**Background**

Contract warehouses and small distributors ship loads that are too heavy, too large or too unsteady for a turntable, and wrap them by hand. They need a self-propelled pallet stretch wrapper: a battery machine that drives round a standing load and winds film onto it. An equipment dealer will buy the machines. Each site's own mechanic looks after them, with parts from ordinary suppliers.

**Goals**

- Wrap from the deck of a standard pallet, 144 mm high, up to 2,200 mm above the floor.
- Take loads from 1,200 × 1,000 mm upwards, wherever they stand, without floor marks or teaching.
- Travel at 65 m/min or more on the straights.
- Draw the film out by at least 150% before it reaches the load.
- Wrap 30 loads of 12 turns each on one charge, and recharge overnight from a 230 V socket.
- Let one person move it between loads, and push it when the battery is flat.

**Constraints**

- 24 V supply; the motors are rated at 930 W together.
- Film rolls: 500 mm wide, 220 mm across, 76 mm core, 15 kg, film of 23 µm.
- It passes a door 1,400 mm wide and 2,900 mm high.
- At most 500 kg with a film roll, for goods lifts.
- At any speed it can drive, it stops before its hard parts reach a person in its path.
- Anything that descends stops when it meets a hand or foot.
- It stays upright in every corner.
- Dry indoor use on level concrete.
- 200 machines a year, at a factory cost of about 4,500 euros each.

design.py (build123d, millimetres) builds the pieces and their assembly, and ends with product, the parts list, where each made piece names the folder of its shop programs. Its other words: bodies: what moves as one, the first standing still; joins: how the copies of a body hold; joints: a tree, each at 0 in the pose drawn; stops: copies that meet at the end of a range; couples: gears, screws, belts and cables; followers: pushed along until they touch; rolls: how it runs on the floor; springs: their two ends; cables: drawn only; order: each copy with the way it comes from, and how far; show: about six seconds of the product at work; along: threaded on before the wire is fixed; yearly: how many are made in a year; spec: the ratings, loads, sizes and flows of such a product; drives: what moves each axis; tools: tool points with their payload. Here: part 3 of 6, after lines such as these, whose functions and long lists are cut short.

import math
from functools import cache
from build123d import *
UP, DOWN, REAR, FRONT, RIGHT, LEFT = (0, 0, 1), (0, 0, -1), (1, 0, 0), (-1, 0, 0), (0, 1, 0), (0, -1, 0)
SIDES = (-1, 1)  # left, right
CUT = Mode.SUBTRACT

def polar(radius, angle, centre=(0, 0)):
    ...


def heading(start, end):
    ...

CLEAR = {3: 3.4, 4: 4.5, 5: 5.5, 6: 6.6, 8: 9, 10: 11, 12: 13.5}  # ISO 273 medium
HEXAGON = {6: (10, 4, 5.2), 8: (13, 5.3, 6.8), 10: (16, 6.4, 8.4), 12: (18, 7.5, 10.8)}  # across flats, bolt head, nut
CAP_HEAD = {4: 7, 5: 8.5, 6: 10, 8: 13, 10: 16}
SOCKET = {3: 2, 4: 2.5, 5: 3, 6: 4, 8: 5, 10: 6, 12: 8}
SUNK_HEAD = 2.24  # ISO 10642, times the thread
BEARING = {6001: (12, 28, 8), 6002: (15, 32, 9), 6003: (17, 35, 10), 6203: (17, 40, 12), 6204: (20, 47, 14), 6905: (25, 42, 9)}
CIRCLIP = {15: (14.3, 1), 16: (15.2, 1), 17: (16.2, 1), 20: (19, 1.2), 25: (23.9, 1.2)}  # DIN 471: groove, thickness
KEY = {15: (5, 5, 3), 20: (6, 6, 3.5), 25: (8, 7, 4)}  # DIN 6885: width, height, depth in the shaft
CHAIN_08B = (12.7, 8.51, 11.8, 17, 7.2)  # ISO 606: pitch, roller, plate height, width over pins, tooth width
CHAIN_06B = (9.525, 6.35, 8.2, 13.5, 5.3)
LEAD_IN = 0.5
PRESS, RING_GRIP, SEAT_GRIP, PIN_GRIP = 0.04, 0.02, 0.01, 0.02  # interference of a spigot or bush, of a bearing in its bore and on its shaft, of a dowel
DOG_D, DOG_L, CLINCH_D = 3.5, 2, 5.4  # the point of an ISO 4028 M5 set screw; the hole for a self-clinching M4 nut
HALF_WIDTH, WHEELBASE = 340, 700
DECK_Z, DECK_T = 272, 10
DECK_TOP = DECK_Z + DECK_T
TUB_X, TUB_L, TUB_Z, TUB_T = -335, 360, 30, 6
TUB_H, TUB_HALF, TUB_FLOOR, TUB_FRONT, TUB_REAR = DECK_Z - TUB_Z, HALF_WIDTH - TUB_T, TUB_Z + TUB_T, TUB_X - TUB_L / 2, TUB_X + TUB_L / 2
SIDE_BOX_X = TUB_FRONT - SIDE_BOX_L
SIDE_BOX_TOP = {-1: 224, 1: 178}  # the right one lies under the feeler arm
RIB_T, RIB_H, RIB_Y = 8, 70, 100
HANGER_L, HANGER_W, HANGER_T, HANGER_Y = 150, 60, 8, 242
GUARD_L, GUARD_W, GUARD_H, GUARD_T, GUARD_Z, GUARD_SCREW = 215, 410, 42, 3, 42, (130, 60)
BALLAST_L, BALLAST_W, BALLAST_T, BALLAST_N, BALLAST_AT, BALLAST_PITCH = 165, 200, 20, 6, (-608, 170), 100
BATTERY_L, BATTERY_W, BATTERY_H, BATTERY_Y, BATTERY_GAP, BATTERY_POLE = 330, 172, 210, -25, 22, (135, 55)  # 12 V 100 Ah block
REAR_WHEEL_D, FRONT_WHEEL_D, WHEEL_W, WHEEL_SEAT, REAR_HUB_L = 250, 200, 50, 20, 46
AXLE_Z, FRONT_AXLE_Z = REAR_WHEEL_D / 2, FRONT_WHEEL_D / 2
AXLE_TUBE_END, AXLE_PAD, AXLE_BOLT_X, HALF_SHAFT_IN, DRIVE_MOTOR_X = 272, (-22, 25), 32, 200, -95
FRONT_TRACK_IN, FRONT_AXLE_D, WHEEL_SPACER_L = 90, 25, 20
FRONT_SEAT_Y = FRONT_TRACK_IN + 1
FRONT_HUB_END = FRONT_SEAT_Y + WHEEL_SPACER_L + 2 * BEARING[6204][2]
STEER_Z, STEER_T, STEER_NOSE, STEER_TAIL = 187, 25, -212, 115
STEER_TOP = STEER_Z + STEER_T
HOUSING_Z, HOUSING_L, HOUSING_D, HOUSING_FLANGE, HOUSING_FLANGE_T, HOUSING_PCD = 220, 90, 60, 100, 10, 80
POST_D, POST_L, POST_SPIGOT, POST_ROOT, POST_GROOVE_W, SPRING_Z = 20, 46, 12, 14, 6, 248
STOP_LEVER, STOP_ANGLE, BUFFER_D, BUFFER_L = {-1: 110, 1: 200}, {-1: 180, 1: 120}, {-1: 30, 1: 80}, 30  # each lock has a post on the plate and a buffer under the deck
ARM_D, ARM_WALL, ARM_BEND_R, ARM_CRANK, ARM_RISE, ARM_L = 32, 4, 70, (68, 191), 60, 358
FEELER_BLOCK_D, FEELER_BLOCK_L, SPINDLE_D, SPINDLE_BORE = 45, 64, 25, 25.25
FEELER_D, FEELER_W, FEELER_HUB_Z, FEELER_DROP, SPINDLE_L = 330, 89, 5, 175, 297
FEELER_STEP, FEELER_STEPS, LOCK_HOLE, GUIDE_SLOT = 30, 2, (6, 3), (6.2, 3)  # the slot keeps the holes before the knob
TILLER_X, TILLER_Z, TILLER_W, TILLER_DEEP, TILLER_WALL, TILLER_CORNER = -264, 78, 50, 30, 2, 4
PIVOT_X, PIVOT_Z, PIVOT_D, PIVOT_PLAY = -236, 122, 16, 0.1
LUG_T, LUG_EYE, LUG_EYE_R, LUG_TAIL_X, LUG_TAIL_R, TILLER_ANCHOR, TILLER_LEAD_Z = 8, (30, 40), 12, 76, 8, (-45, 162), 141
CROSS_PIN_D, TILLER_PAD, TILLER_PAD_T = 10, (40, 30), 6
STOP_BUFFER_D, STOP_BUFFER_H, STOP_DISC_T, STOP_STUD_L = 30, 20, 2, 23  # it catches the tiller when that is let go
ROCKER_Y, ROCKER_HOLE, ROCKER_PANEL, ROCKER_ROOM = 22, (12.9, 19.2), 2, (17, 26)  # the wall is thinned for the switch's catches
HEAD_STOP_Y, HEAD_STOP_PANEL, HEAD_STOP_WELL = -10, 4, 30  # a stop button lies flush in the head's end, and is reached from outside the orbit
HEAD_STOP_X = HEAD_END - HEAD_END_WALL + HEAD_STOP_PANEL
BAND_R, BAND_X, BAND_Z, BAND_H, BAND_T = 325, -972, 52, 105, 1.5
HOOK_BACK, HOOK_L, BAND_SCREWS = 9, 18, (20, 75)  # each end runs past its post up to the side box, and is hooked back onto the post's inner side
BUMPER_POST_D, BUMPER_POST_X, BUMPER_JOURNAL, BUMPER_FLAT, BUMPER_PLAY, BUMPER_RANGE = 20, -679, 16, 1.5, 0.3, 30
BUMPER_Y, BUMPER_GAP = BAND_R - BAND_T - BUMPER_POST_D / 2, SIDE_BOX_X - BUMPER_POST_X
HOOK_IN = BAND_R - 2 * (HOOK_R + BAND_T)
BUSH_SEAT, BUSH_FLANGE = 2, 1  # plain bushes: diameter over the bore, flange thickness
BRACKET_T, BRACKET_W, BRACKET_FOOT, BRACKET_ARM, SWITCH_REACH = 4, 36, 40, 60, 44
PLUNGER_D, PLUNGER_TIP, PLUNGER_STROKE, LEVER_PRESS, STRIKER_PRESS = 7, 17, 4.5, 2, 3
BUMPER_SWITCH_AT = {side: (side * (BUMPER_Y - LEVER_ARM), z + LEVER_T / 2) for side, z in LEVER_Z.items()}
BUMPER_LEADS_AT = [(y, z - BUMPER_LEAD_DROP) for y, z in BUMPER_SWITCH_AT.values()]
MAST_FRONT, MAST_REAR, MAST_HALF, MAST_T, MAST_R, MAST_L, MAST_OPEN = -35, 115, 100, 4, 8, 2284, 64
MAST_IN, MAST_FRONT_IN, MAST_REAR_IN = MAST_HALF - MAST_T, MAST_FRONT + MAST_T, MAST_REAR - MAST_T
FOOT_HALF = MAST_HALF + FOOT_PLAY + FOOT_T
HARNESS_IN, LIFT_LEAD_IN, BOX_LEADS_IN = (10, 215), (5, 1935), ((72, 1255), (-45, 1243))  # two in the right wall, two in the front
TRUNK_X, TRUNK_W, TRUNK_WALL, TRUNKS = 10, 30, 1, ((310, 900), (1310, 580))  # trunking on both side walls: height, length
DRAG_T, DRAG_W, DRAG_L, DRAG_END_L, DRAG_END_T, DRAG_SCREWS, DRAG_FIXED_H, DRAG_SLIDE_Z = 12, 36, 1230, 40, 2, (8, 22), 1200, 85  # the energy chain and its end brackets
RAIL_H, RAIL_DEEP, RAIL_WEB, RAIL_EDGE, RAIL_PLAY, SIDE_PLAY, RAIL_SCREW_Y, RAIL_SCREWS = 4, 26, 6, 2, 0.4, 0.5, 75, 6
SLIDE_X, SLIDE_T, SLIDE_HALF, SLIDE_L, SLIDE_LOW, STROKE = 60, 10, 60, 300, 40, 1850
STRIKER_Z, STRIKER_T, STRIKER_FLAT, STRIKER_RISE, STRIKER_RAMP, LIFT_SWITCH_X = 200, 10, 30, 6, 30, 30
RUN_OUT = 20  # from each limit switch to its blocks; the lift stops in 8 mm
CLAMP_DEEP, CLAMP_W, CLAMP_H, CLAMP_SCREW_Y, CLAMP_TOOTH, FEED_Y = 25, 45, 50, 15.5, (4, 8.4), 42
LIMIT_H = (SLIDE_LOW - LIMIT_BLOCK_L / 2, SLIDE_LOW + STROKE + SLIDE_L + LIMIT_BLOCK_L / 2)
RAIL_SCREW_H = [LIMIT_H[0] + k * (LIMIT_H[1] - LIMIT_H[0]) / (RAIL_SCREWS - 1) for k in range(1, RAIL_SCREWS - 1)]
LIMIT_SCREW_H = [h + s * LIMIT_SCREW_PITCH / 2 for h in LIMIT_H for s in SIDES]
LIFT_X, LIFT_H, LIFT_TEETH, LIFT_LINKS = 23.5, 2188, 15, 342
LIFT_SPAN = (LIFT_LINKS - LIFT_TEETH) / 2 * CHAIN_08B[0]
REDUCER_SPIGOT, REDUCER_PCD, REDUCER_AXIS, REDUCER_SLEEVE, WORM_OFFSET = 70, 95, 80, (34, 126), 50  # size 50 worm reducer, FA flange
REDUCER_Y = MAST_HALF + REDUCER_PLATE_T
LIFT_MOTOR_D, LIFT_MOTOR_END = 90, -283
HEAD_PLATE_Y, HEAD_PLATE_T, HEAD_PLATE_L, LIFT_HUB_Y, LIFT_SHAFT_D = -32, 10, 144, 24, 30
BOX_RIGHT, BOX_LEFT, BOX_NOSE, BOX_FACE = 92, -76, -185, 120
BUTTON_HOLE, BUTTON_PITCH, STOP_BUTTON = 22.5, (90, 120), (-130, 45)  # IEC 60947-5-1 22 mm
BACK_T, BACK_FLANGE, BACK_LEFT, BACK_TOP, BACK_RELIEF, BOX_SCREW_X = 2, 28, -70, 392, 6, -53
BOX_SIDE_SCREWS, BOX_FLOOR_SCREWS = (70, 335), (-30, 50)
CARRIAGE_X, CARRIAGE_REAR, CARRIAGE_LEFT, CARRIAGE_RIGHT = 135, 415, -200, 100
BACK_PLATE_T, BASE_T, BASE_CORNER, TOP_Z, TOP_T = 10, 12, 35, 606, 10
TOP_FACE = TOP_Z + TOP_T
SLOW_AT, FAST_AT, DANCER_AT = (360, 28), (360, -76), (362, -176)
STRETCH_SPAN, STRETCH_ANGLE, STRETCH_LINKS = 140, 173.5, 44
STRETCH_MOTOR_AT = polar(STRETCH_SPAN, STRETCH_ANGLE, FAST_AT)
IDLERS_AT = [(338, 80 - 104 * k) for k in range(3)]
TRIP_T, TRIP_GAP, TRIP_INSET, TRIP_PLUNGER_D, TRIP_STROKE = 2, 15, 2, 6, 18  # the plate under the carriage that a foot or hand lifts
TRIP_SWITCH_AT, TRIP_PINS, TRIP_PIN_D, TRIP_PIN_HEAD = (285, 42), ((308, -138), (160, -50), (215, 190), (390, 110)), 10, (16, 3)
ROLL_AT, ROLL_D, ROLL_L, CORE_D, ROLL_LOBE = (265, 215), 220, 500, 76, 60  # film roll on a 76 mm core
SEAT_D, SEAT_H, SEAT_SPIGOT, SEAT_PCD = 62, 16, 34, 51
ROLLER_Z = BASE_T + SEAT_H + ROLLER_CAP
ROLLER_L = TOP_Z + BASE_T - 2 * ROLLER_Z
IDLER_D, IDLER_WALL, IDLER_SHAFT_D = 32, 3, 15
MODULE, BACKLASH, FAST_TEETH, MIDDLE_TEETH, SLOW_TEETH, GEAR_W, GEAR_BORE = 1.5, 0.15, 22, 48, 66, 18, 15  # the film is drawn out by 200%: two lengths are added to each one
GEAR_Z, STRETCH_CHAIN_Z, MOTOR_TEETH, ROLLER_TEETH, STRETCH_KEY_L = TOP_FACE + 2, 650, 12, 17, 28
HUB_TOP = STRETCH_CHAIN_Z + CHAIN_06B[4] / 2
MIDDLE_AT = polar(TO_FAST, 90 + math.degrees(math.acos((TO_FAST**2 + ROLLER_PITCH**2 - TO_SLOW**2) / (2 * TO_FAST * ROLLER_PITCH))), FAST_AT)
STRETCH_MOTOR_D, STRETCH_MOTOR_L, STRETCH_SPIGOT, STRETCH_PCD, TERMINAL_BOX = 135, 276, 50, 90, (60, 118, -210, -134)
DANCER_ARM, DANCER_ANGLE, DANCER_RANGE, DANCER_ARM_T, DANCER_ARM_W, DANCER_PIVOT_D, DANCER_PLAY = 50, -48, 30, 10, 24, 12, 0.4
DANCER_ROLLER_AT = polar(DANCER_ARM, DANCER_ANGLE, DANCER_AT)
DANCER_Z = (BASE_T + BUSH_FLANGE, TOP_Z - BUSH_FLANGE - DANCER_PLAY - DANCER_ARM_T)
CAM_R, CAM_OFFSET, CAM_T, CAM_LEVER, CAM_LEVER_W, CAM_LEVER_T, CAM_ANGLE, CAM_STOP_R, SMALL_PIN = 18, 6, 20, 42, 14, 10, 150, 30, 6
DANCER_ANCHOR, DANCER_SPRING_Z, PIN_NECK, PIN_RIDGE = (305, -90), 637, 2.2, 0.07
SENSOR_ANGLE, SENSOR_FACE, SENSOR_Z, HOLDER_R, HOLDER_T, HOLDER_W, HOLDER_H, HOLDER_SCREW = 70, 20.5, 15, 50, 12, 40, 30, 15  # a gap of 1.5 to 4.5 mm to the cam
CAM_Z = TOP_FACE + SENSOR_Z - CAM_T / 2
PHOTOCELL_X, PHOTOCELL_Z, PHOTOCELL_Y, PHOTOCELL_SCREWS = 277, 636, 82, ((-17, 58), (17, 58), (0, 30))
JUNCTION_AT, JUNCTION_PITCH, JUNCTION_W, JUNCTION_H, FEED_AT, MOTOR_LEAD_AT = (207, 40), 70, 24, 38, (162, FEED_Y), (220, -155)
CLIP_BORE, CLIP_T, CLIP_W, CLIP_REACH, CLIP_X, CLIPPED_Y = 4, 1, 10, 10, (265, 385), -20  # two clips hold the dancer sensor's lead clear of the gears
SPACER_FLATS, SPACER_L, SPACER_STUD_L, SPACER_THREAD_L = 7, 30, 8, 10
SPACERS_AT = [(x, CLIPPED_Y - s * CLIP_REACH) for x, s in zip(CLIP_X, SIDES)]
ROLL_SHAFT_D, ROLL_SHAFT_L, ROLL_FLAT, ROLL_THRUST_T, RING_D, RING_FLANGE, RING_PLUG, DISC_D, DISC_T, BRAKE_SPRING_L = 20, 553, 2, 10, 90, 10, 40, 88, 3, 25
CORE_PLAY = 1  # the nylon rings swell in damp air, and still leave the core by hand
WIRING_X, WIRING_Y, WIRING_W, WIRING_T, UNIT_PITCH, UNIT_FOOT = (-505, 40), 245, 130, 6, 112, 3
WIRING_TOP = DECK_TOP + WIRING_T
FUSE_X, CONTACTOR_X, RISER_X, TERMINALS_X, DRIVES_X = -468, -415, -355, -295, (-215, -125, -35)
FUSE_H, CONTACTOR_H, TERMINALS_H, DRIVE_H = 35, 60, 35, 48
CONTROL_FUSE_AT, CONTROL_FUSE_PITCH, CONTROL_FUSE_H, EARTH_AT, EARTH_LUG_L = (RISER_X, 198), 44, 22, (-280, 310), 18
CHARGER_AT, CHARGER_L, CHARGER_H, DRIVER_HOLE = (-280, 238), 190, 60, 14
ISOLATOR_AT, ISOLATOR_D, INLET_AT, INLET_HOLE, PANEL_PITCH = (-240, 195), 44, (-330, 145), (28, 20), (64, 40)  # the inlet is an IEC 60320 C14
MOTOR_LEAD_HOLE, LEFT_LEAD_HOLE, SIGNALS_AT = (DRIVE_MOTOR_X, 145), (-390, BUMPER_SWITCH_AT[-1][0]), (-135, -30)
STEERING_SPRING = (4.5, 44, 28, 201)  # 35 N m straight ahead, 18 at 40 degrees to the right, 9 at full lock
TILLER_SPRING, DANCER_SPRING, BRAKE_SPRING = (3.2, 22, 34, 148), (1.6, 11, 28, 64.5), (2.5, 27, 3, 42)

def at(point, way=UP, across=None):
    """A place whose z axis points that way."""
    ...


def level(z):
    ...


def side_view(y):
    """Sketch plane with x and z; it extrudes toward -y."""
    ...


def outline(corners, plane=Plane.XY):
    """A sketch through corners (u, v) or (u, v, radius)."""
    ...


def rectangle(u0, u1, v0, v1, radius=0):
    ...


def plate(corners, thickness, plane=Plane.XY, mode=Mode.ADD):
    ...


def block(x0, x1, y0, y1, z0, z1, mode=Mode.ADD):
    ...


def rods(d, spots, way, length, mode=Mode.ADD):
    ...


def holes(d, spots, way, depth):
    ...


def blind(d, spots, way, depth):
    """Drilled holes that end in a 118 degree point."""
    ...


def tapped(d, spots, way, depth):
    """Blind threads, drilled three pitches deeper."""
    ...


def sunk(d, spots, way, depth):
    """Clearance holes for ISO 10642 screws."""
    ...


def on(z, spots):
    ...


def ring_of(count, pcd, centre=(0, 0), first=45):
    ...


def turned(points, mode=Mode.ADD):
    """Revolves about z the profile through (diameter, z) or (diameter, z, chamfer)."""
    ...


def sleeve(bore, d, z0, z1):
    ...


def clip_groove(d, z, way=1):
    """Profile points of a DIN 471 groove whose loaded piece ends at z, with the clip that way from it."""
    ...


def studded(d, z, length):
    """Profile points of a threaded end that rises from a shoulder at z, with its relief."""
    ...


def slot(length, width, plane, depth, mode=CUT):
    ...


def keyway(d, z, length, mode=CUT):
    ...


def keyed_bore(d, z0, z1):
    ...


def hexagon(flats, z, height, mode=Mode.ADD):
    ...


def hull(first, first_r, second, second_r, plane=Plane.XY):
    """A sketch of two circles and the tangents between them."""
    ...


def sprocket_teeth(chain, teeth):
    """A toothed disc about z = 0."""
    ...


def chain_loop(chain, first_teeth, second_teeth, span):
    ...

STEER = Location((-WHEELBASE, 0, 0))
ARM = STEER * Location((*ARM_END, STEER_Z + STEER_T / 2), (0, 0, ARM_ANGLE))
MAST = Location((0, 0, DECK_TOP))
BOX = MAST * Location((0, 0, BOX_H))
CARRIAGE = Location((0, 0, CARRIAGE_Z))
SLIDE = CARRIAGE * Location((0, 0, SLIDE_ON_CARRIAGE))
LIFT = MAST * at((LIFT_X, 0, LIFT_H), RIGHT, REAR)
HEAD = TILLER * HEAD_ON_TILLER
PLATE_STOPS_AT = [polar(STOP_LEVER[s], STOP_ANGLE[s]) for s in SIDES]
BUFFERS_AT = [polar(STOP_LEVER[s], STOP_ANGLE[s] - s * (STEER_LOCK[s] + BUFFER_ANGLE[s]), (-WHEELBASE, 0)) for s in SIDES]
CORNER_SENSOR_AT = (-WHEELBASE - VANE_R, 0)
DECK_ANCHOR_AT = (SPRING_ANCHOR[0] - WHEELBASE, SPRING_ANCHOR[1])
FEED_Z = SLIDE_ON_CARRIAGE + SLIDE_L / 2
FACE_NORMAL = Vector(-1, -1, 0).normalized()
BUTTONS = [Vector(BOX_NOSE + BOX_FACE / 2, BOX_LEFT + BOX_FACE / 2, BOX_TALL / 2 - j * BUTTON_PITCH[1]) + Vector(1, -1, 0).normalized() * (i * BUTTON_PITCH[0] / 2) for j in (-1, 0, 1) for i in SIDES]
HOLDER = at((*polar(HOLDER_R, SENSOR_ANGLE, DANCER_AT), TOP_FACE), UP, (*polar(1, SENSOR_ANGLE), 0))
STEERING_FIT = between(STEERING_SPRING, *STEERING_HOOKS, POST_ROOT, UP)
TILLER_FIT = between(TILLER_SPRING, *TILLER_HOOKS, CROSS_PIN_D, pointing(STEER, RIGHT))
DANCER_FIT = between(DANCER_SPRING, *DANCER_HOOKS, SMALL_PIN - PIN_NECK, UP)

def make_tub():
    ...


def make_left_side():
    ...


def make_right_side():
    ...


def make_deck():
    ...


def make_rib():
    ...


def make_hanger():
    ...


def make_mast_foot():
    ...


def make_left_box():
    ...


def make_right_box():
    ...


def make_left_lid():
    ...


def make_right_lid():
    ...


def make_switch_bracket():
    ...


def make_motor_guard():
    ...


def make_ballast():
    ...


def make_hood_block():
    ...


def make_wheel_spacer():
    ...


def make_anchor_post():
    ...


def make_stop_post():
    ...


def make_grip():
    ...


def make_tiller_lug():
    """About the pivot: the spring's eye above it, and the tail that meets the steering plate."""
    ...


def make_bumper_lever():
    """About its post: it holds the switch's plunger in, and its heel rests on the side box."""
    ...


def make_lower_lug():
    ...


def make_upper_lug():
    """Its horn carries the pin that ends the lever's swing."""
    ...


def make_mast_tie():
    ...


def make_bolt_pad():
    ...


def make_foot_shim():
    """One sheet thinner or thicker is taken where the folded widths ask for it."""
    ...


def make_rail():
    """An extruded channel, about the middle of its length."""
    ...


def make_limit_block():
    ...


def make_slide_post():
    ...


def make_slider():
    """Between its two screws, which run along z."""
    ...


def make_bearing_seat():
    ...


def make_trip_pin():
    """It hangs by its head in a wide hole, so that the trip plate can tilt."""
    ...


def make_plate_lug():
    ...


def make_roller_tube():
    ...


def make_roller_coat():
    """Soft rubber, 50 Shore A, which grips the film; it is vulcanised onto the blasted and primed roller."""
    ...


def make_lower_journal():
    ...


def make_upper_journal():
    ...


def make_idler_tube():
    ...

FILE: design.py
def idler_shaft(low, high, screwed=True):
    """Between those heights of the carriage, with two 6001 seats; z = 0 is the roller's lower end."""
    seat, width, z0, z1 = BEARING[6001][0] + SEAT_GRIP, BEARING[6001][2], low - ROLLER_Z, high - ROLLER_Z
    with BuildPart() as part:
        turned([(0, z0), (seat, z0, LEAD_IN), (seat, width), (IDLER_SHAFT_D, width), (IDLER_SHAFT_D, ROLLER_L - width), (seat, ROLLER_L - width), (seat, z1, LEAD_IN), (0, z1)])
        if screwed:
            tapped(6, [(0, 0, z0)], UP, 14)
            tapped(6, [(0, 0, z1)], DOWN, 14)
    return part.part


def make_idler_shaft():
    return idler_shaft(BASE_T, TOP_Z)


def make_dancer_shaft():
    return idler_shaft(DANCER_Z[0] + DANCER_ARM_T, DANCER_Z[1])


def make_dancer_pivot():
    """The set screws of both arms and of the cam enter it with their points."""
    with BuildPart() as part:
        add(idler_shaft(2, CAM_Z + CAM_T, screwed=False))
        for z, angle in (*[(z + DANCER_ARM_T / 2, DANCER_ANGLE) for z in DANCER_Z], (CAM_Z + CAM_T / 2, CAM_ANGLE)):
            blind(DOG_D + 0.1, [(*polar(-DANCER_PIVOT_D / 2 - 0.1, angle), z - ROLLER_Z)], (*polar(1, angle), 0), DOG_L + 0.3)
    return part.part


def make_dancer_arm():
    """Its outer face is z = 0."""
    with BuildPart() as part:
        extrude(hull((0, 0), DANCER_ARM_W / 2, (DANCER_ARM, 0), DANCER_ARM_W / 2 - 1), DANCER_ARM_T, dir=UP)
        holes(DANCER_PIVOT_D + 0.03, [(0, 0, 0)], UP, DANCER_ARM_T)
        sunk(6, [(DANCER_ARM, 0, 0)], UP, DANCER_ARM_T)
        holes(5, [(0, 0, DANCER_ARM_T / 2)], FRONT, DANCER_ARM_W / 2)
    return part.part


def make_dancer_cam(lever_t=CAM_LEVER_T):
    """An eccentric that covers the sensor's face, and along +x the lever for spring and stops."""
    with BuildPart() as part:
        rods(2 * CAM_R, [(CAM_OFFSET, 0, 0)], UP, CAM_T)
        slot(CAM_LEVER + CAM_LEVER_W, CAM_LEVER_W, Plane((CAM_LEVER / 2, 0, 0)), lever_t, Mode.ADD)
        holes(DANCER_PIVOT_D + 0.03, [(0, 0, 0)], UP, CAM_T)
        holes(SMALL_PIN - PIN_GRIP, [(CAM_LEVER, 0, 0)], UP, CAM_T)
        holes(5, [(0, 0, CAM_T / 2)], FRONT, CAM_R)
    return part.part


def make_sensor_holder():
    """Thread M18 x 1."""
    with BuildPart() as part:
        block(-HOLDER_T / 2, HOLDER_T / 2, -HOLDER_W / 2, HOLDER_W / 2, 0, HOLDER_H)
        holes(18, [(-HOLDER_T / 2, 0, SENSOR_Z)], REAR, HOLDER_T)
        holes(CLEAR[4], [(0, s * HOLDER_SCREW, 0) for s in SIDES], UP, HOLDER_H)
    return part.part


ROLL_FLAT_L, ROLL_STUD_L = 30, 30


def make_roll_shaft():
    """Bright bar, h9, welded into the base plate from below."""
    with BuildPart() as part:
        turned([(0, 2 - BASE_T), (ROLL_SHAFT_D, 2 - BASE_T, 1), (ROLL_SHAFT_D, ROLL_SHAFT_L, LEAD_IN), *studded(12, ROLL_SHAFT_L, ROLL_STUD_L)])
        block(ROLL_SHAFT_D / 2 - ROLL_FLAT, ROLL_SHAFT_D, -ROLL_SHAFT_D, ROLL_SHAFT_D, ROLL_SHAFT_L - ROLL_FLAT_L, ROLL_SHAFT_L, CUT)
    return part.part


def make_core_ring():
    """Its plug fits a 76 mm film core."""
    bore, plug_d = ROLL_SHAFT_D + 0.25, CORE_D - CORE_PLAY
    with BuildPart() as part:
        turned([(bore, -RING_FLANGE, LEAD_IN), (RING_D, -RING_FLANGE, 1), (RING_D, 0), (plug_d, 0), (plug_d, RING_PLUG - 12), (CORE_D - 6, RING_PLUG), (bore, RING_PLUG, LEAD_IN)])
    return part.part


def make_friction_disc():
    with BuildPart() as part:
        sleeve(ROLL_SHAFT_D + 2, DISC_D, 0, DISC_T)
    return part.part


def make_brake_disc():
    with BuildPart() as part:
        with BuildSketch():
            Circle(ROLL_SHAFT_D / 2 + 0.15)
            with Locations((ROLL_SHAFT_D / 2 - ROLL_FLAT + 0.15, 0)):
                Rectangle(DISC_D, DISC_D, align=(Align.MIN, Align.CENTER), mode=CUT)
        flatted = extrude(amount=DISC_T, mode=Mode.PRIVATE)
        rods(DISC_D, [(0, 0, 0)], UP, DISC_T)
        add(flatted, mode=CUT)
    return part.part


# ---- Springs
def coil(spring, length):
    with BuildPart() as part:
        sleeve(spring[1] - 2 * spring[0], spring[1], 0, length)
    return part.part


def hooked_coil(spring, length):
    wire, outer = spring[:2]
    eye, reach = (outer - wire) / 2, (outer - 1.5 * wire) / 2
    with BuildPart() as part:
        with BuildLine(Plane.XZ) as hook:
            Line((-reach, 2 * eye), (-reach, eye))
            ThreePointArc((-reach, eye), (0, eye - reach), (reach, eye))
        with BuildSketch(level(2 * eye)), Locations((-reach, 0)):
            Circle(wire / 4 - 0.01)
        sweep(path=hook.line)
        mirror(about=level(length / 2))
        sleeve(outer - 2 * wire, outer, 2 * eye - wire / 2, length - 2 * eye + wire / 2)
    return part.part


def make_steering_spring():
    return hooked_coil(STEERING_SPRING, STEERING_FIT[1])


def make_tiller_spring():
    return hooked_coil(TILLER_SPRING, TILLER_FIT[1])


def make_dancer_spring():
    return hooked_coil(DANCER_SPRING, DANCER_FIT[1])


def make_brake_spring():
    return coil(BRAKE_SPRING, BRAKE_SPRING_L)


# ---- Standard parts
def shank(d, start, length):
    return [(d, start), (d, -length, min(0.6, 0.12 * d)), (0, -length)]

@cache
def make_cap_screw(d, length):
    with BuildPart() as part:
        turned([(0, d), (CAP_HEAD[d], d, 0.1 * d), (CAP_HEAD[d], 0), *shank(d, 0, length)])
        hexagon(SOCKET[d + (1 if d < 6 else 2)], 0.45 * d, d, CUT)
    return part.part


@cache
def make_button_screw(d, length):
    head = 1.9 * d if d < 6 else 1.75 * d
    with BuildPart() as part:
        revolve(outline([(0, 0.55 * d), (0.5 * d, 0.55 * d, 0.3 * d), (head / 2, 0.16 * d), (head / 2, 0), (0, 0)], Plane.XZ), Axis.Z)
        turned([(0, 0), *shank(d, 0, length)])
        hexagon(SOCKET[d], 0.2 * d, d, CUT)
    return part.part


@cache
def make_sunk_screw(d, length):
    with BuildPart() as part:
        turned([(0, 0), (SUNK_HEAD * d, 0), *shank(d, -(SUNK_HEAD - 1) * d / 2, length)])
        hexagon(SOCKET[d], -0.44 * d, d, CUT)
    return part.part


@cache
def make_bolt(d, length):
    with BuildPart() as part:
        hexagon(HEXAGON[d][0], 0, HEXAGON[d][1])
        turned([(0, 0), *shank(d, 0, length)])
    return part.part


@cache
def make_set_screw(d, length):
    with BuildPart() as part:
        turned([(0, 0), *shank(d, 0, length)])
        hexagon(d / 2, -0.4 * length, length, CUT)
    return part.part


@cache
def make_dog_screw(d, length):
    with BuildPart() as part:
        turned([(0, 0), (d, 0), (d, DOG_L - length), (DOG_D, DOG_L - length), (DOG_D, -length, 0.3), (0, -length)])
        hexagon(d / 2, -0.3 * length, length, CUT)
    return part.part


@cache
def make_nut(d, flats=None, height=None):
    with BuildPart() as part:
        hexagon(flats or HEXAGON[d][0], 0, height or HEXAGON[d][2])
        holes(d, [(0, 0, 0)], UP, 2 * d)
    return part.part


def make_lock_nut(d):
    flats, _, height = HEXAGON[d]
    with BuildPart() as part:
        add(make_nut(d))
        turned([(d, height), (flats - 1.1, height), (1.2 * d, 1.2 * d), (d, 1.2 * d)])
    return part.part


@cache
def make_clinch_nut():
    with BuildPart() as part:
        turned([(4, -0.9), (CLINCH_D, -0.9), (CLINCH_D, 0), (7.9, 0), (7.9, 2), (4, 2)])
    return part.part


def make_earth_lug():
    with BuildPart() as part:
        rods(10, [(0, 0, 0)], UP, 1)
        block(-EARTH_LUG_L, 0, -2, 2, 0, 1)
        rods(4.5, [(-EARTH_LUG_L, 0, 2.5)], REAR, 9)
        holes(5.3, [(0, 0, 0)], UP, 1)
    return part.part


@cache
def make_ring(bore, d, height):
    """A washer, shim, stand-off, round nut or bearing race."""
    with BuildPart() as part:
        sleeve(bore, d, 0, height)
    return part.part


@cache
def make_insert(d, outside, length):
    with BuildPart() as part:
        sleeve(d, outside, -length, 0)
    return part.part


def make_threaded_rod(d, length):
    with BuildPart() as part:
        turned([(0, 0), *shank(d, 0, length)])
    return part.part


@cache
def make_pin(d, length):
    with BuildPart() as part:
        turned([(0, 0), (d, 0, 0.6), (d, length, 0.6), (0, length)])
    return part.part


def make_grooved_pin(length, neck):
    d, root = SMALL_PIN, SMALL_PIN - PIN_NECK
    with BuildPart() as part:
        turned([(0, 0), (d + PIN_RIDGE, 0, 0.6), (d + PIN_RIDGE, length / 2), (d, length / 2), (d, neck - 1), (root, neck - 1), (root, neck + 1), (d, neck + 1), (d, length, 0.6), (0, length)])
    return part.part


def ring_split(number):
    bore, d, _ = BEARING[number]
    return bore + 0.32 * (d - bore)


def make_inner_ring(number):
    return make_ring(BEARING[number][0], ring_split(number), BEARING[number][2])


@cache
def make_outer_ring(number):
    (bore, d, width), inside = BEARING[number], ring_split(number) + 0.1
    seal = d - 0.22 * (d - bore)
    with BuildPart() as part:
        turned([(inside, 0.3), (seal, 0.3), (seal, 0), (d, 0), (d, width), (seal, width), (seal, width - 0.3), (inside, width - 0.3)])
    return part.part


@cache
def make_circlip(d):
    groove, thickness = CIRCLIP[d]
    with BuildPart() as part:
        sleeve(groove, groove + 3 + 0.1 * d, 0, thickness)
        eyes = on(0, [(groove / 2 + 2, s * 2.5) for s in SIDES])
        rods(4, eyes, UP, thickness)
        holes(1.7, eyes, UP, thickness)
        block(0, d, -0.8, 0.8, 0, thickness, CUT)
    return part.part


@cache
def make_key(d, length):
    with BuildPart() as part:
        slot(length, KEY[d][0], Plane.XY, KEY[d][1], Mode.ADD)
    return part.part


@cache
def make_plain_bush(shaft, length):
    """Flanged; the flange lies below z = 0."""
    bore, d = shaft + 0.08, shaft + BUSH_SEAT + PRESS
    with BuildPart() as part:
        turned([(bore, -BUSH_FLANGE), (shaft + 8, -BUSH_FLANGE), (shaft + 8, 0), (d, 0), (d, length, 0.3), (bore, length)])
    return part.part


@cache
def make_cable_bush(d, length):
    with BuildPart() as part:
        turned([(d - 4, -1.5), (d + 4, -1.5), (d + 4, 0), (d + PRESS, 0), (d + PRESS, length, 0.5), (d - 4, length)])
    return part.part


@cache
def make_trunking(length):
    with BuildPart() as part:
        for half, mode in ((TRUNK_W / 2, Mode.ADD), (TRUNK_W / 2 - TRUNK_WALL, CUT)):
            block(-half, half, -half, half, 0, length, mode)
    return part.part


def make_tiller_stop():
    """The stop buffer's steel disc and stud."""
    with BuildPart() as part:
        turned([(0, STOP_DISC_T), (STOP_BUFFER_D, STOP_DISC_T), (STOP_BUFFER_D, 0), *shank(8, 0, STOP_STUD_L)])
    return part.part


def make_stop_cushion():
    with BuildPart() as part:
        turned([(0, STOP_DISC_T), (STOP_BUFFER_D, STOP_DISC_T), (STOP_BUFFER_D, STOP_BUFFER_H, 1), (0, STOP_BUFFER_H)])
    return part.part


@cache
def make_clip_spacer():
    with BuildPart() as part:
        hexagon(SPACER_FLATS, 0, SPACER_L)
        turned([(0, 0), *shank(4, 0, SPACER_STUD_L)])
        holes(4, [(0, 0, SPACER_L)], DOWN, SPACER_THREAD_L)
    return part.part


@cache
def make_cable_clip():
    """Its tab lies on z = 0, about the screw; the lead runs along x."""
    half = CLIP_W / 2
    eye = (-half, CLIP_REACH, CLIP_T + CLIP_BORE / 2)
    with BuildPart() as part:
        block(-half, half, 0, CLIP_REACH, 0, 2 * CLIP_T)
        rods(CLIP_W, [(0, 0, 0)], UP, 2 * CLIP_T)
        rods(CLIP_BORE + 2 * CLIP_T, [eye], REAR, CLIP_W)
        holes(CLIP_BORE, [eye], REAR, CLIP_W)
        holes(CLEAR[4], [(0, 0, 0)], UP, 2 * CLIP_T)
    return part.part


def make_chain_bracket():
    """The energy chain hinges at x = 0, and the cables are tied to the comb at the other end."""
    half = DRAG_W / 2
    with BuildPart() as part:
        block(0, DRAG_END_L, -half, half, 0, DRAG_END_T + DRAG_T)
        block(0, DRAG_END_L, 3 - half, half - 3, DRAG_END_T, DRAG_END_T + DRAG_T, CUT)
        for y in (-9, 0, 9):
            block(DRAG_END_L - 8, DRAG_END_L, y - 1.5, y + 1.5, 0, DRAG_END_T, CUT)
        holes(CLEAR[4], [(x, 0, 0) for x in DRAG_SCREWS], UP, DRAG_END_T)
    return part.part


def star(d, z, height):
    rods(d, [(0, 0, z)], UP, height)
    holes(0.3 * d, on(z, ring_of(7, 1.14 * d)), UP, height)


def make_star_knob():
    with BuildPart() as part:
        rods(28, [(0, 0, 0)], UP, 15)
        star(60, 15, 15)
        holes(12, [(0, 0, 0)], UP, 26)
    return part.part


LOCK_STUD, LOCK_POINT = 16, (5.5, 4)
LOCK_HUB = SPINDLE_D / 2 - LOCK_HOLE[1] + LOCK_STUD


def make_lock_knob():
    """The dog point of its M8 stud enters one of the spindle's holes and presses on its floor."""
    point, shoulder = LOCK_POINT[0], LOCK_POINT[1] - LOCK_STUD
    with BuildPart() as part:
        turned([(0, -LOCK_STUD), (point, -LOCK_STUD, 0.3), (point, shoulder), (8, shoulder, 0.6), (8, 0), (16, 0), (18, 10), (0, 10)])
        star(40, 10, 13)
    return part.part


# ---- Bought units
def wheel(d, ribs, hub_d, hub):
    """A tyre on a ribbed centre, from its inner face at z = 0."""
    rim, web = 0.75 * d, (WHEEL_W / 2 - 4, WHEEL_W / 2 + 4)
    revolve(outline([(rim / 2, 2), (0.415 * d, 2), (0.415 * d, 0), (d / 2, 0, 7), (d / 2, WHEEL_W, 7), (0.415 * d, WHEEL_W), (0.415 * d, WHEEL_W - 2), (rim / 2, WHEEL_W - 2)], Plane.XZ), Axis.Z)
    sleeve(hub_d - 2, rim + 2, *web)
    with Locations((0, 0, WHEEL_W / 2)), PolarLocations((rim + hub_d) / 4, ribs, 9):
        Box((rim - hub_d) / 2 + 4, 4, WHEEL_W - 10)
    rods(hub_d, [(0, 0, hub[0])], UP, hub[1] - hub[0])


def make_rear_wheel():
    with BuildPart() as part:
        wheel(REAR_WHEEL_D, 10, 56, (0, REAR_HUB_L))
        keyed_bore(WHEEL_SEAT, 0, WHEEL_W)
    return part.part


def make_front_wheel():
    (_, seat, width), start = BEARING[6204], FRONT_SEAT_Y - FRONT_TRACK_IN
    with BuildPart() as part:
        wheel(FRONT_WHEEL_D, 8, 58, (start, WHEEL_W - start))
        holes(seat - 5, [(0, 0, 0)], UP, WHEEL_W)
        holes(seat - RING_GRIP, [(0, 0, start), (0, 0, start + width + WHEEL_SPACER_L)], UP, width)
    return part.part


FEELER_RACE_D = 42


def make_feeler_wheel():
    r, rim, hub, web = FEELER_D / 2, 94, 32, FEELER_W / 2
    with BuildPart() as part:
        revolve(outline([(rim - 6, 4), (rim, 4), (rim, 0), (r - 38, 0), (r - 38, 2), (r - 14, 2), (r - 14, 4), (r, 17), (r, FEELER_W - 17), (r - 14, FEELER_W - 4), (r - 14, FEELER_W - 2),
                         (r - 38, FEELER_W - 2), (r - 38, FEELER_W), (rim, FEELER_W), (rim, FEELER_W - 4), (rim - 6, FEELER_W - 4)], Plane.XZ), Axis.Z)
        sleeve(2 * hub - 2, 2 * rim - 10, web - 4, web + 4)
        with Locations((0, 0, web)), PolarLocations((rim + hub) / 2 - 3, 6, 50):
            Box(rim - hub, 6, FEELER_W - 24)
        sleeve(FEELER_RACE_D + 0.1, 2 * hub, FEELER_HUB_Z + 1, FEELER_W - 1)
    return part.part


def make_transaxle():
    """The lever on its brake is reached from behind, and frees the wheels for pushing."""
    with BuildPart() as part:
        extrude(hull((0, 0), 75, (DRIVE_MOTOR_X, 0), 52, Plane.XZ), 45, both=True)
        rods(40, [(0, -AXLE_TUBE_END, 0)], RIGHT, 2 * AXLE_TUBE_END)
        rods(97, [(DRIVE_MOTOR_X, 45, 0)], RIGHT, 125)
        rods(80, [(DRIVE_MOTOR_X, 170, 0)], RIGHT, 35)
        plate([(DRIVE_MOTOR_X - 8, 30), (DRIVE_MOTOR_X + 8, 30), (DRIVE_MOTOR_X + 8, 56, 8), (70, 56), (70, 68), (DRIVE_MOTOR_X - 8, 68, 20)], 6, side_view(190))
        rods(20, [(50, 187, 62)], REAR, 40)
        rods(28, [(*MOTOR_LEAD_HOLE, 0)], UP, 60)
        for s in SIDES:
            block(-45, 45, s * HANGER_Y - 22, s * HANGER_Y + 22, *AXLE_PAD)
            holes(CLEAR[8], [(k * AXLE_BOLT_X, s * HANGER_Y, AXLE_PAD[0]) for k in SIDES], UP, HANGER_L)
            holes(WHEEL_SEAT + 0.1, [(0, s * HALF_SHAFT_IN, 0)], (0, s, 0), HALF_WIDTH)
    return part.part


HALF_SHAFT_END = REAR_HUB_L - 0.5


def make_half_shaft():
    """From the wheel's inner face."""
    inner, collar = HALF_SHAFT_IN + WHEEL_W - HALF_WIDTH + 0.1, AXLE_TUBE_END + WHEEL_W - HALF_WIDTH + 0.1
    with BuildPart() as part:
        turned([(0, inner), (WHEEL_SEAT, inner), (WHEEL_SEAT, collar), (30, collar), (30, 0), (WHEEL_SEAT, 0), (WHEEL_SEAT, HALF_SHAFT_END, 1), (0, HALF_SHAFT_END)])
        keyway(WHEEL_SEAT, HALF_SHAFT_END / 2, 36, Mode.ADD)
        holes(8, [(0, 0, HALF_SHAFT_END)], DOWN, 21)
    return part.part


def make_lift_gearmotor():
    """From the middle of its output flange, whose face is y = 0; the motor hangs under the worm."""
    near, far, worm = REDUCER_AXIS - 42.5, REDUCER_AXIS + 42.5, (-WORM_OFFSET, REDUCER_AXIS)
    with BuildPart() as part:
        plate(rectangle(-84, 60, -60, 60, 8), far - near, side_view(far))
        for y0, y1 in ((near + 8, REDUCER_AXIS - 4), (REDUCER_AXIS + 4, far - 8)):
            block(-84, -77, y0, y1, -48, 48, CUT)
            block(-14, 48, y0, y1, 52, 60, CUT)
            block(53, 60, y0, y1, -48, 48, CUT)
        for y0, y1 in ((near, near + 10), (far - 10, far)):
            plate(rectangle(-74, -46, -48, 48, 6), y1 - y0, side_view(y1), CUT)
        holes(8.5, [(x, near, z) for x in (-38, 48) for z in (-48, 48)], RIGHT, far - near)
        rods(52, [(*worm, 60)], UP, 4)
        rods(75, [(0, 9, 0)], RIGHT, REDUCER_SLEEVE[1] - 10)
        plate(rectangle(-55, 55, -55, 55, 20), 12, side_view(12))
        rods(REDUCER_SPIGOT, [(0, -3, 0)], RIGHT, 3)
        rods(62, [(*worm, -60)], DOWN, 20)
        rods(120, [(*worm, -80)], DOWN, 9)
        rods(112, [(*worm, -89)], DOWN, 11)
        rods(13, on(-80, ring_of(4, 100, worm)), UP, 5)
        rods(LIFT_MOTOR_D, [(*worm, -100)], DOWN, -100 - LIFT_MOTOR_END)
        fillet(part.edges().group_by(Axis.Z)[0], 5)
        holes(LIFT_MOTOR_D, [(*worm, LIFT_MOTOR_END + 10)], UP, 1)
        rods(LIFT_MOTOR_D - 2, [(*worm, LIFT_MOTOR_END + 10)], UP, 1)
        holes(42, [(0, -3, 0)], RIGHT, 150)
        holes(8, [(x, 0, z) for x, z in ring_of(4, REDUCER_PCD)], RIGHT, 12)
    return part.part


def make_reducer_sleeve():
    with BuildPart() as part:
        rods(41.9, [(0, 0, REDUCER_SLEEVE[0])], UP, REDUCER_SLEEVE[1] - REDUCER_SLEEVE[0])
        keyed_bore(25, *REDUCER_SLEEVE)
    return part.part


def make_lift_sprocket():
    with BuildPart() as part:
        sprocket_teeth(CHAIN_08B, LIFT_TEETH)
        rods(45, [(0, 0, 0)], UP, LIFT_HUB_Y)
        keyed_bore(20, -LIFT_HUB_Y, LIFT_HUB_Y)
    return part.part


def make_idler_sprocket():
    _, seat, width = BEARING[6002]
    with BuildPart() as part:
        sprocket_teeth(CHAIN_08B, LIFT_TEETH)
        rods(42, [(0, 0, -width / 2)], UP, width)
        holes(seat - RING_GRIP, [(0, 0, -width / 2)], UP, width)
    return part.part


def make_stretch_sprocket(teeth, hub_d):
    low = GEAR_Z + GEAR_W - STRETCH_CHAIN_Z
    with BuildPart() as part:
        sprocket_teeth(CHAIN_06B, teeth)
        rods(hub_d, [(0, 0, low)], UP, -low)
        keyed_bore(GEAR_BORE, low, -low)
    return part.part


def make_lift_chain():
    with BuildPart() as part:
        chain_loop(CHAIN_08B, LIFT_TEETH, LIFT_TEETH, LIFT_SPAN)
    return part.part


def make_stretch_chain():
    with BuildPart() as part:
        chain_loop(CHAIN_06B, MOTOR_TEETH, ROLLER_TEETH, STRETCH_SPAN)
    return part.part


def make_stretch_motor():
    """Hangs from its flange at z = 0."""
    d, (wide, reach, low, high) = STRETCH_MOTOR_D, TERMINAL_BOX
    with BuildPart() as part:
        turned([(17.1, -20), (17.1, 4), (STRETCH_SPIGOT, 4, LEAD_IN), (STRETCH_SPIGOT, 0), (d - 20, 0), (d - 20, -74), (d + 4, -74, 1), (d + 4, -84), (d, -84), (d, -STRETCH_MOTOR_L, 4), (0, -STRETCH_MOTOR_L), (0, -20)])
        for inset, y0, y1 in ((0, 0, 11), (1, 11, 12), (0, 12, wide)):  # the terminal box: lid, gasket, case
            plate(rectangle(inset - wide / 2, wide / 2 - inset, low + inset, high - inset, 4), y1 - y0, side_view(y1 - reach))
        holes(6, on(0, ring_of(4, STRETCH_PCD)), DOWN, 14)
    return part.part


def make_stretch_motor_shaft():
    seat, top = GEAR_Z + GEAR_W - TOP_Z, HUB_TOP - TOP_Z
    with BuildPart() as part:
        turned([(0, -19.9), (17, -19.9), (17, seat), (GEAR_BORE, seat), *clip_groove(GEAR_BORE, top), (GEAR_BORE, top + 4, LEAD_IN), (0, top + 4)])
        keyway(GEAR_BORE, (seat + top) / 2, 14, Mode.ADD)
    return part.part


def make_film_roll():
    with BuildPart() as part:
        turned([(CORE_D, 0), (ROLL_D, 0, 3), (ROLL_D, ROLL_L, 3), (CORE_D, ROLL_L)])
    return part.part


POLE_H = 10


def make_battery():
    with BuildPart() as part:
        plate(rectangle(-BATTERY_L / 2, BATTERY_L / 2, -BATTERY_W / 2, BATTERY_W / 2, 6), BATTERY_H)
        rods(20, [(s * BATTERY_POLE[0], BATTERY_POLE[1], BATTERY_H) for s in SIDES], UP, POLE_H)
    return part.part


def footed(length, height, pitch=UNIT_PITCH, screws=(0,)):
    """A case on a foot that is screwed down at both ends."""
    plate(rectangle(-length / 2, length / 2, -pitch / 2 - 7, pitch / 2 + 7, 3), UNIT_FOOT)
    plate(rectangle(-length / 2, length / 2, 8 - pitch / 2, pitch / 2 - 8, 3), height)
    holes(CLEAR[4], [(x, s * pitch / 2, 0) for x in screws for s in SIDES], UP, UNIT_FOOT)


def make_speed_controller():
    with BuildPart() as part:
        footed(76, DRIVE_H)
        for y in range(-16, 17, 8):
            block(-38, 38, y - 2, y + 2, DRIVE_H - 14, DRIVE_H, CUT)
    return part.part


def make_contactor():
    with BuildPart() as part:
        footed(50, CONTACTOR_H - POLE_H)
        rods(14, [(0, s * 30, 0) for s in SIDES], UP, CONTACTOR_H)
    return part.part


def make_fuse_holder():
    with BuildPart() as part:
        footed(30, FUSE_H - POLE_H)
        rods(14, [(0, s * 30, 0) for s in SIDES], UP, FUSE_H)
    return part.part


def make_control_fuse():
    with BuildPart() as part:
        footed(16, CONTROL_FUSE_H, CONTROL_FUSE_PITCH)
    return part.part


def make_terminal_block():
    with BuildPart() as part:
        footed(50, TERMINALS_H)
        block(-4, 4, -UNIT_PITCH, UNIT_PITCH, TERMINALS_H - 5, TERMINALS_H, CUT)
    return part.part


def make_junction():
    with BuildPart() as part:
        footed(JUNCTION_W, JUNCTION_H, JUNCTION_PITCH)
    return part.part


def make_charger():
    with BuildPart() as part:
        footed(CHARGER_L, CHARGER_H, screws=(20 - CHARGER_L / 2, CHARGER_L / 2 - 20))
    return part.part


ISOLATOR_DEEP, INLET_DEEP = 55, 26


def make_isolator():
    with BuildPart() as part:
        slot(PANEL_PITCH[0] + 16, ISOLATOR_D + 10, Plane.XY, UNIT_FOOT, Mode.ADD)
        rods(ISOLATOR_D, [(0, 0, 10 - ISOLATOR_DEEP)], UP, ISOLATOR_DEEP)
        rods(10, [(s * 13, 0, -ISOLATOR_DEEP) for s in SIDES], UP, 10)
        block(-5, 5, -22, 22, 10, 28)
        holes(CLEAR[4], [(s * PANEL_PITCH[0] / 2, 0, 0) for s in SIDES], UP, UNIT_FOOT)
    return part.part


def make_inlet():
    w, h = INLET_HOLE[0] / 2 - 0.3, INLET_HOLE[1] / 2 - 0.3
    with BuildPart() as part:
        slot(PANEL_PITCH[1] + 10, 2 * h + 4, Plane.XY, UNIT_FOOT, Mode.ADD)
        block(-w, w, -h, h, -INLET_DEEP, 0)
        block(1.5 - w, w - 1.5, 1.5 - h, h - 1.5, -14, UNIT_FOOT, CUT)
        holes(CLEAR[3], [(s * PANEL_PITCH[1] / 2, 0, 0) for s in SIDES], UP, UNIT_FOOT)
    return part.part


SWITCH_NECK, SWITCH_FACE, SWITCH_BACK, SWITCH_NUT_T = 7, -10, -36, 3  # between its two nuts it is set 3 mm either way


def make_limit_switch():
    with BuildPart() as part:
        block(-8.5, 8.5, -20, 20, SWITCH_BACK, SWITCH_FACE)
        rods(12, [(0, 0, SWITCH_FACE)], UP, SWITCH_NECK - SWITCH_FACE)
        holes(PLUNGER_D + 0.1, [(0, 0, SWITCH_NECK)], DOWN, SWITCH_NECK + 5)
    return part.part


def make_switch_plunger():
    with BuildPart() as part:
        rods(PLUNGER_D, [(0, 0, 0)], UP, PLUNGER_TIP - PLUNGER_D / 2)
        rods(PLUNGER_D, [(-2, 0, PLUNGER_TIP - PLUNGER_D / 2)], REAR, 4)
    return part.part


def make_barrel_sensor(d, ahead, behind):
    """Its lock nut bears on z = 0, and it looks toward -z."""
    with BuildPart() as part:
        rods(d, [(0, 0, -ahead)], UP, ahead + behind)
        hexagon(d + 6, 0, 4)
    return part.part


TRIP_SWITCH_H = 20


def make_trip_switch():
    with BuildPart() as part:
        add(make_barrel_sensor(12, BASE_T, TRIP_SWITCH_H))
        holes(TRIP_PLUNGER_D + 0.1, [(0, 0, -BASE_T)], UP, TRIP_STROKE + 6)
    return part.part


BUTTON_DEEP = 40


def make_button(mushroom=False):
    head = [(29, 12), (18, 12), (18, 18), (40, 18), (40, 30, 5), (0, 30)] if mushroom else [(28, 6, 1), (23, 6), (23, 8, 1), (0, 8)]
    with BuildPart() as part:
        turned([(0, -BUTTON_DEEP), (21, -BUTTON_DEEP), (21, -14), (22, -14), (22, 0), (head[0][0], 0), *head])
    return part.part


def make_rocker():
    with BuildPart() as part:
        block(-9.5, 9.5, -6.35, 6.35, -11, 0)
        block(-10.5, 10.5, -7.5, 7.5, 0, 2)
        plate([(-10.1, -ROCKER_PANEL), (-9.5, -9), (9.5, -9), (10.1, -ROCKER_PANEL)], 5, side_view(2.5))
        block(-3.9, 3.9, -2.4, 2.4, -17, -11)
        plate([(-8.3, 2), (8.3, 2), (8.3, 5), (0, 3), (-8.3, 3)], 10, side_view(5))
    return part.part


# ---- Places of the copies
def outward(y, x=0, z=0):
    """Places on the left and the right, with z pointing away from the middle."""
    return [at((x, s * y, z), (0, s, 0), REAR) for s in SIDES]


def standing(frame, z, spots, way=UP):
    return [frame * at((x, y, z), way, REAR) for x, y in spots]


def lifted(place, z):
    return place * Location((0, 0, z))


def upright(y, x=0, z=0):
    """For a plate drawn with x and z, whose right face lies at y."""
    return at((x, y, z), LEFT, REAR)


def at_post(side, z, thickness=0):
    """At a bumper post, for a plate drawn as the left one: on the right it is turned over."""
    return Location((BUMPER_POST_X, side * BUMPER_Y, z + thickness * (side > 0)), (180 * (side > 0), 0, 0))


def in_mesh(centre, teeth):
    """The turn that sets a gear's teeth between those of the middle gear."""
    toward = heading(MIDDLE_AT, centre)
    return CARRIAGE * Location((*centre, 0), (0, 0, toward + 180 - (0.5 - toward * MIDDLE_TEETH / 360) * 360 / teeth))


FLIP = Location((0, 0, 0), (180, 0, 0))
GROUND = Location()
REAR_HUBS = outward(HALF_WIDTH - WHEEL_W, 0, AXLE_Z)
FRONT_HUBS = outward(FRONT_SEAT_Y, -WHEELBASE, FRONT_AXLE_Z)
FRONT_BEARINGS = [lifted(hub, z) for hub in FRONT_HUBS for z in (0, BEARING[6204][2] + WHEEL_SPACER_L)]
END_WASHERS = [*[lifted(hub, REAR_HUB_L) for hub in REAR_HUBS], *[lifted(hub, FRONT_HUB_END - FRONT_SEAT_Y) for hub in FRONT_HUBS], lifted(LIFT, REDUCER_Y + REDUCER_SLEEVE[1])]
KINGPIN_ENDS = [lifted(STEER, HOUSING_Z), lifted(STEER, HOUSING_Z + HOUSING_L) * FLIP]
BUMPER_POSTS = [Location((BUMPER_POST_X, s * BUMPER_Y, 0), (0, 0, 90 - s * 90)) for s in SIDES]
BAND_FIXINGS = [at((BUMPER_POST_X, s * HOOK_IN, BAND_Z + z), (0, -s, 0)) for s in SIDES for z in BAND_SCREWS]
SWITCH_H = (SLIDE_LOW + STRIKER_Z - STRIKER_FLAT / 2 + RUN_OUT, SLIDE_LOW + STROKE + STRIKER_Z + STRIKER_FLAT / 2 - RUN_OUT)
BRACKETS = [MAST * at((LIFT_SWITCH_X, -MAST_IN, h), REAR, RIGHT) for h in SWITCH_H]
SWITCHES = [*[at((SIDE_BOX_X, y, z), FRONT, UP) for y, z in BUMPER_SWITCH_AT.values()], *[place * Location((SWITCH_REACH, 0, 0)) for place in BRACKETS]]
SWITCH_WALLS, PLUNGERS_IN = (TUB_T, TUB_T, BRACKET_T, BRACKET_T), (LEVER_PRESS, LEVER_PRESS, 0, 0)
BATTERIES = [Location((TUB_X, BATTERY_Y + s * (BATTERY_W + BATTERY_GAP) / 2, TUB_FLOOR), (0, 0, 90 + s * 90)) for s in SIDES]
ISOLATOR, INLET = (at((x, HALF_WIDTH, z), RIGHT, REAR) for x, z in (ISOLATOR_AT, INLET_AT))
PIVOT_ENDS = outward(TILLER_W / 2 + LUG_T, PIVOT_X - WHEELBASE, PIVOT_Z)
TILLER_STOP = STEER * at((TILLER_X + TILLER_DEEP / 2 + TILLER_PAD_T + STOP_BUFFER_H, 0, STEER_Z + STEER_T / 2), FRONT)
FAST, SLOW = in_mesh(FAST_AT, FAST_TEETH), in_mesh(SLOW_AT, SLOW_TEETH)
MIDDLE, STRETCH, ROLL = (CARRIAGE * Location((*centre, 0)) for centre in (MIDDLE_AT, STRETCH_MOTOR_AT, ROLL_AT))
SEATS = [*standing(CARRIAGE, BASE_T, [FAST_AT, SLOW_AT]), *standing(CARRIAGE, TOP_Z, [FAST_AT, SLOW_AT], DOWN), MAST * at((LIFT_X, HEAD_PLATE_Y, LIFT_H), RIGHT, UP)]
SEAT_BEARINGS = [lifted(seat, SEAT_H - BEARING[6203][2]) for seat in SEATS]
IDLERS = standing(CARRIAGE, ROLLER_Z, [*IDLERS_AT, DANCER_AT, DANCER_ROLLER_AT])
IDLER_BEARINGS = [lifted(idler, z) for idler in IDLERS for z in (0, ROLLER_L - BEARING[6001][2])]
DANCER = CARRIAGE * Location((*DANCER_AT, 0), (0, 0, DANCER_ANGLE))
DANCER_ARMS = [lifted(DANCER, DANCER_Z[0]), lifted(DANCER, DANCER_Z[1] + DANCER_ARM_T) * FLIP]
CAM = CARRIAGE * Location((*DANCER_AT, CAM_Z), (0, 0, CAM_ANGLE))
DANCER_SENSOR = HOLDER * at((HOLDER_T / 2, 0, SENSOR_Z), REAR, RIGHT)
PHOTOCELL = CARRIAGE * at((PHOTOCELL_X, PHOTOCELL_Y - BRACKET_T, PHOTOCELL_Z), LEFT, REAR)
SPACERS = [CARRIAGE * Location((*spot, TOP_FACE), (0, 0, 90 - s * 90)) for spot, s in zip(SPACERS_AT, SIDES)]
STOP_POSTS = [*standing(GROUND, DECK_Z, BUFFERS_AT, DOWN), *standing(STEER, STEER_TOP, PLATE_STOPS_AT)]
BUFFERS = [lifted(place, POST_L - BUFFER_L - 1) for place in STOP_POSTS[:2]]
BOX_FIXINGS = [*[BOX * at((BOX_SCREW_X, BOX_RIGHT, h), RIGHT) for h in BOX_SIDE_SCREWS], *standing(BOX, 0, [(BOX_SCREW_X, y) for y in BOX_FLOOR_SCREWS], DOWN)]
EARTH = Location((*EARTH_AT, TUB_FLOOR))
CORNER_SENSOR = Location((*CORNER_SENSOR_AT, DECK_TOP))
BUTTON_PLACES = [BOX * at(spot, FACE_NORMAL) for spot in BUTTONS]
STOP_PLACES = [BOX * at((STOP_BUTTON[0], BOX_RIGHT, STOP_BUTTON[1]), RIGHT), HEAD * at((HEAD_STOP_X, HEAD_STOP_Y, 0), REAR)]

RAILS = [MAST * at((MAST_REAR_IN, s * MAST_OPEN, sum(LIMIT_H) / 2), (0, 0, s), REAR) for s in SIDES]
RAIL_FIXINGS = [MAST * at((MAST_REAR, s * RAIL_SCREW_Y, h), REAR) for heights in (RAIL_SCREW_H, LIMIT_SCREW_H) for s in SIDES for h in heights]
DRAG_ENDS = [MAST * at((MAST_FRONT_IN, FEED_Y, DRAG_FIXED_H), REAR, UP), SLIDE * at((SLIDE_X, FEED_Y, DRAG_SLIDE_Z), FRONT, UP)]
TRIP_SWITCH = CARRIAGE * Location((*TRIP_SWITCH_AT, BASE_T))
LOCK = ARM * at((ARM_L, LOCK_HUB, ARM_RISE), RIGHT)
SENSOR_BACK = {"corner": 20, "dancer": 10, "photocell": 36}
LARGE_BUSHES = [at((RISER_X, WIRING_Y, WIRING_TOP), DOWN), MAST * at((HARNESS_IN[0], FOOT_HALF, HARNESS_IN[1]), LEFT)]
SMALL_BUSHES = [*standing(GROUND, DECK_TOP, [MOTOR_LEAD_HOLE, LEFT_LEAD_HOLE], DOWN), MAST * at((LIFT_LEAD_IN[0], MAST_HALF, LIFT_LEAD_IN[1]), LEFT),
                CARRIAGE * at((CARRIAGE_X, FEED_Y, FEED_Z), FRONT), *standing(CARRIAGE, TOP_FACE, [FEED_AT, MOTOR_LEAD_AT], DOWN),
                *[MAST * at((MAST_FRONT - BACK_T, y, h), REAR) for y, h in BOX_LEADS_IN], *[at((TUB_FRONT, y, z), REAR) for y, z in BUMPER_LEADS_AT]]


if __name__ == "__main__":
    switch_bracket, stop_post, hanger, rib, ballast, hood_block = make_switch_bracket(), make_stop_post(), make_hanger(), make_rib(), make_ballast(), make_hood_block()
    rear_wheel, front_wheel, half_shaft, wheel_spacer, battery = make_rear_wheel(), make_front_wheel(), make_half_shaft(), make_wheel_spacer(), make_battery()
    grip, tiller_lug, star_knob, trip_pin, chain_bracket = make_grip(), make_tiller_lug(), make_star_knob(), make_trip_pin(), make_chain_bracket()
    lower_lug, upper_lug, bumper_lever, foot_shim = make_lower_lug(), make_upper_lug(), make_bumper_lever(), make_foot_shim()
    limit_switch, switch_plunger, speed_controller, button, junction = make_limit_switch(), make_switch_plunger(), make_speed_controller(), make_button(), make_junction()
    mast_tie, bolt_pad, rail, limit_block, slide_post, slider = make_mast_tie(), make_bolt_pad(), make_rail(), make_limit_block(), make_slide_post(), make_slider()
    roller_seat, roller_tube, roller_coat, lower_journal, upper_journal = make_bearing_seat(), make_roller_tube(), make_roller_coat(), make_lower_journal(), make_upper_journal()
    idler_tube, fixed_shaft, dancer_arm, core_ring, plate_lug = make_idler_tube(), make_idler_shaft(), make_dancer_arm(), make_core_ring(), make_plate_lug()
    assembly = Compound(children=[
        Location((TUB_X, 0, TUB_Z)) * make_tub(),  # Tub-1
        upright(-TUB_HALF, TUB_X, TUB_Z) * make_left_side(),  # Left side-1
        upright(HALF_WIDTH, TUB_X, TUB_Z) * make_right_side(),  # Right side-1
        Location((0, 0, DECK_Z)) * make_deck(),  # Deck-1
        *[upright(s * RIB_Y + RIB_T / 2, TUB_REAR, DECK_Z) * rib for s in SIDES],  # Rib
        *[Location((0, s * HANGER_Y, AXLE_Z + AXLE_PAD[1])) * hanger for s in SIDES],  # Hanger
        MAST * make_mast_foot(),  # Mast foot-1
        Location((SIDE_BOX_X, -HALF_WIDTH, TUB_Z)) * make_left_box(),  # Left box-1
        Location((SIDE_BOX_X, HALF_WIDTH, TUB_Z)) * make_right_box(),  # Right box-1
        Location((SIDE_BOX_X, -HALF_WIDTH, SIDE_BOX_TOP[-1] - TUB_T)) * make_left_lid(),  # Left lid-1
        Location((SIDE_BOX_X, HALF_WIDTH, SIDE_BOX_TOP[1])) * FLIP * make_right_lid(),  # Right lid-1
        *[place * switch_bracket for place in BRACKETS],  # Switch bracket
        at((*DECK_ANCHOR_AT, DECK_Z), DOWN) * make_anchor_post(),  # Anchor post-1
        *[place * stop_post for place in STOP_POSTS],  # Stop post
        Location((TUB_REAR, 0, GUARD_Z)) * make_motor_guard(),  # Motor guard-1
        *[at((TUB_REAR + GUARD_T, s * GUARD_SCREW[0], GUARD_SCREW[1]), REAR) * make_button_screw(6, 10) for s in SIDES],  # Guard screw
        *[Location((BALLAST_AT[0], s * BALLAST_AT[1], DECK_TOP + k * BALLAST_T)) * ballast for k in range(BALLAST_N) for s in SIDES],  # Ballast
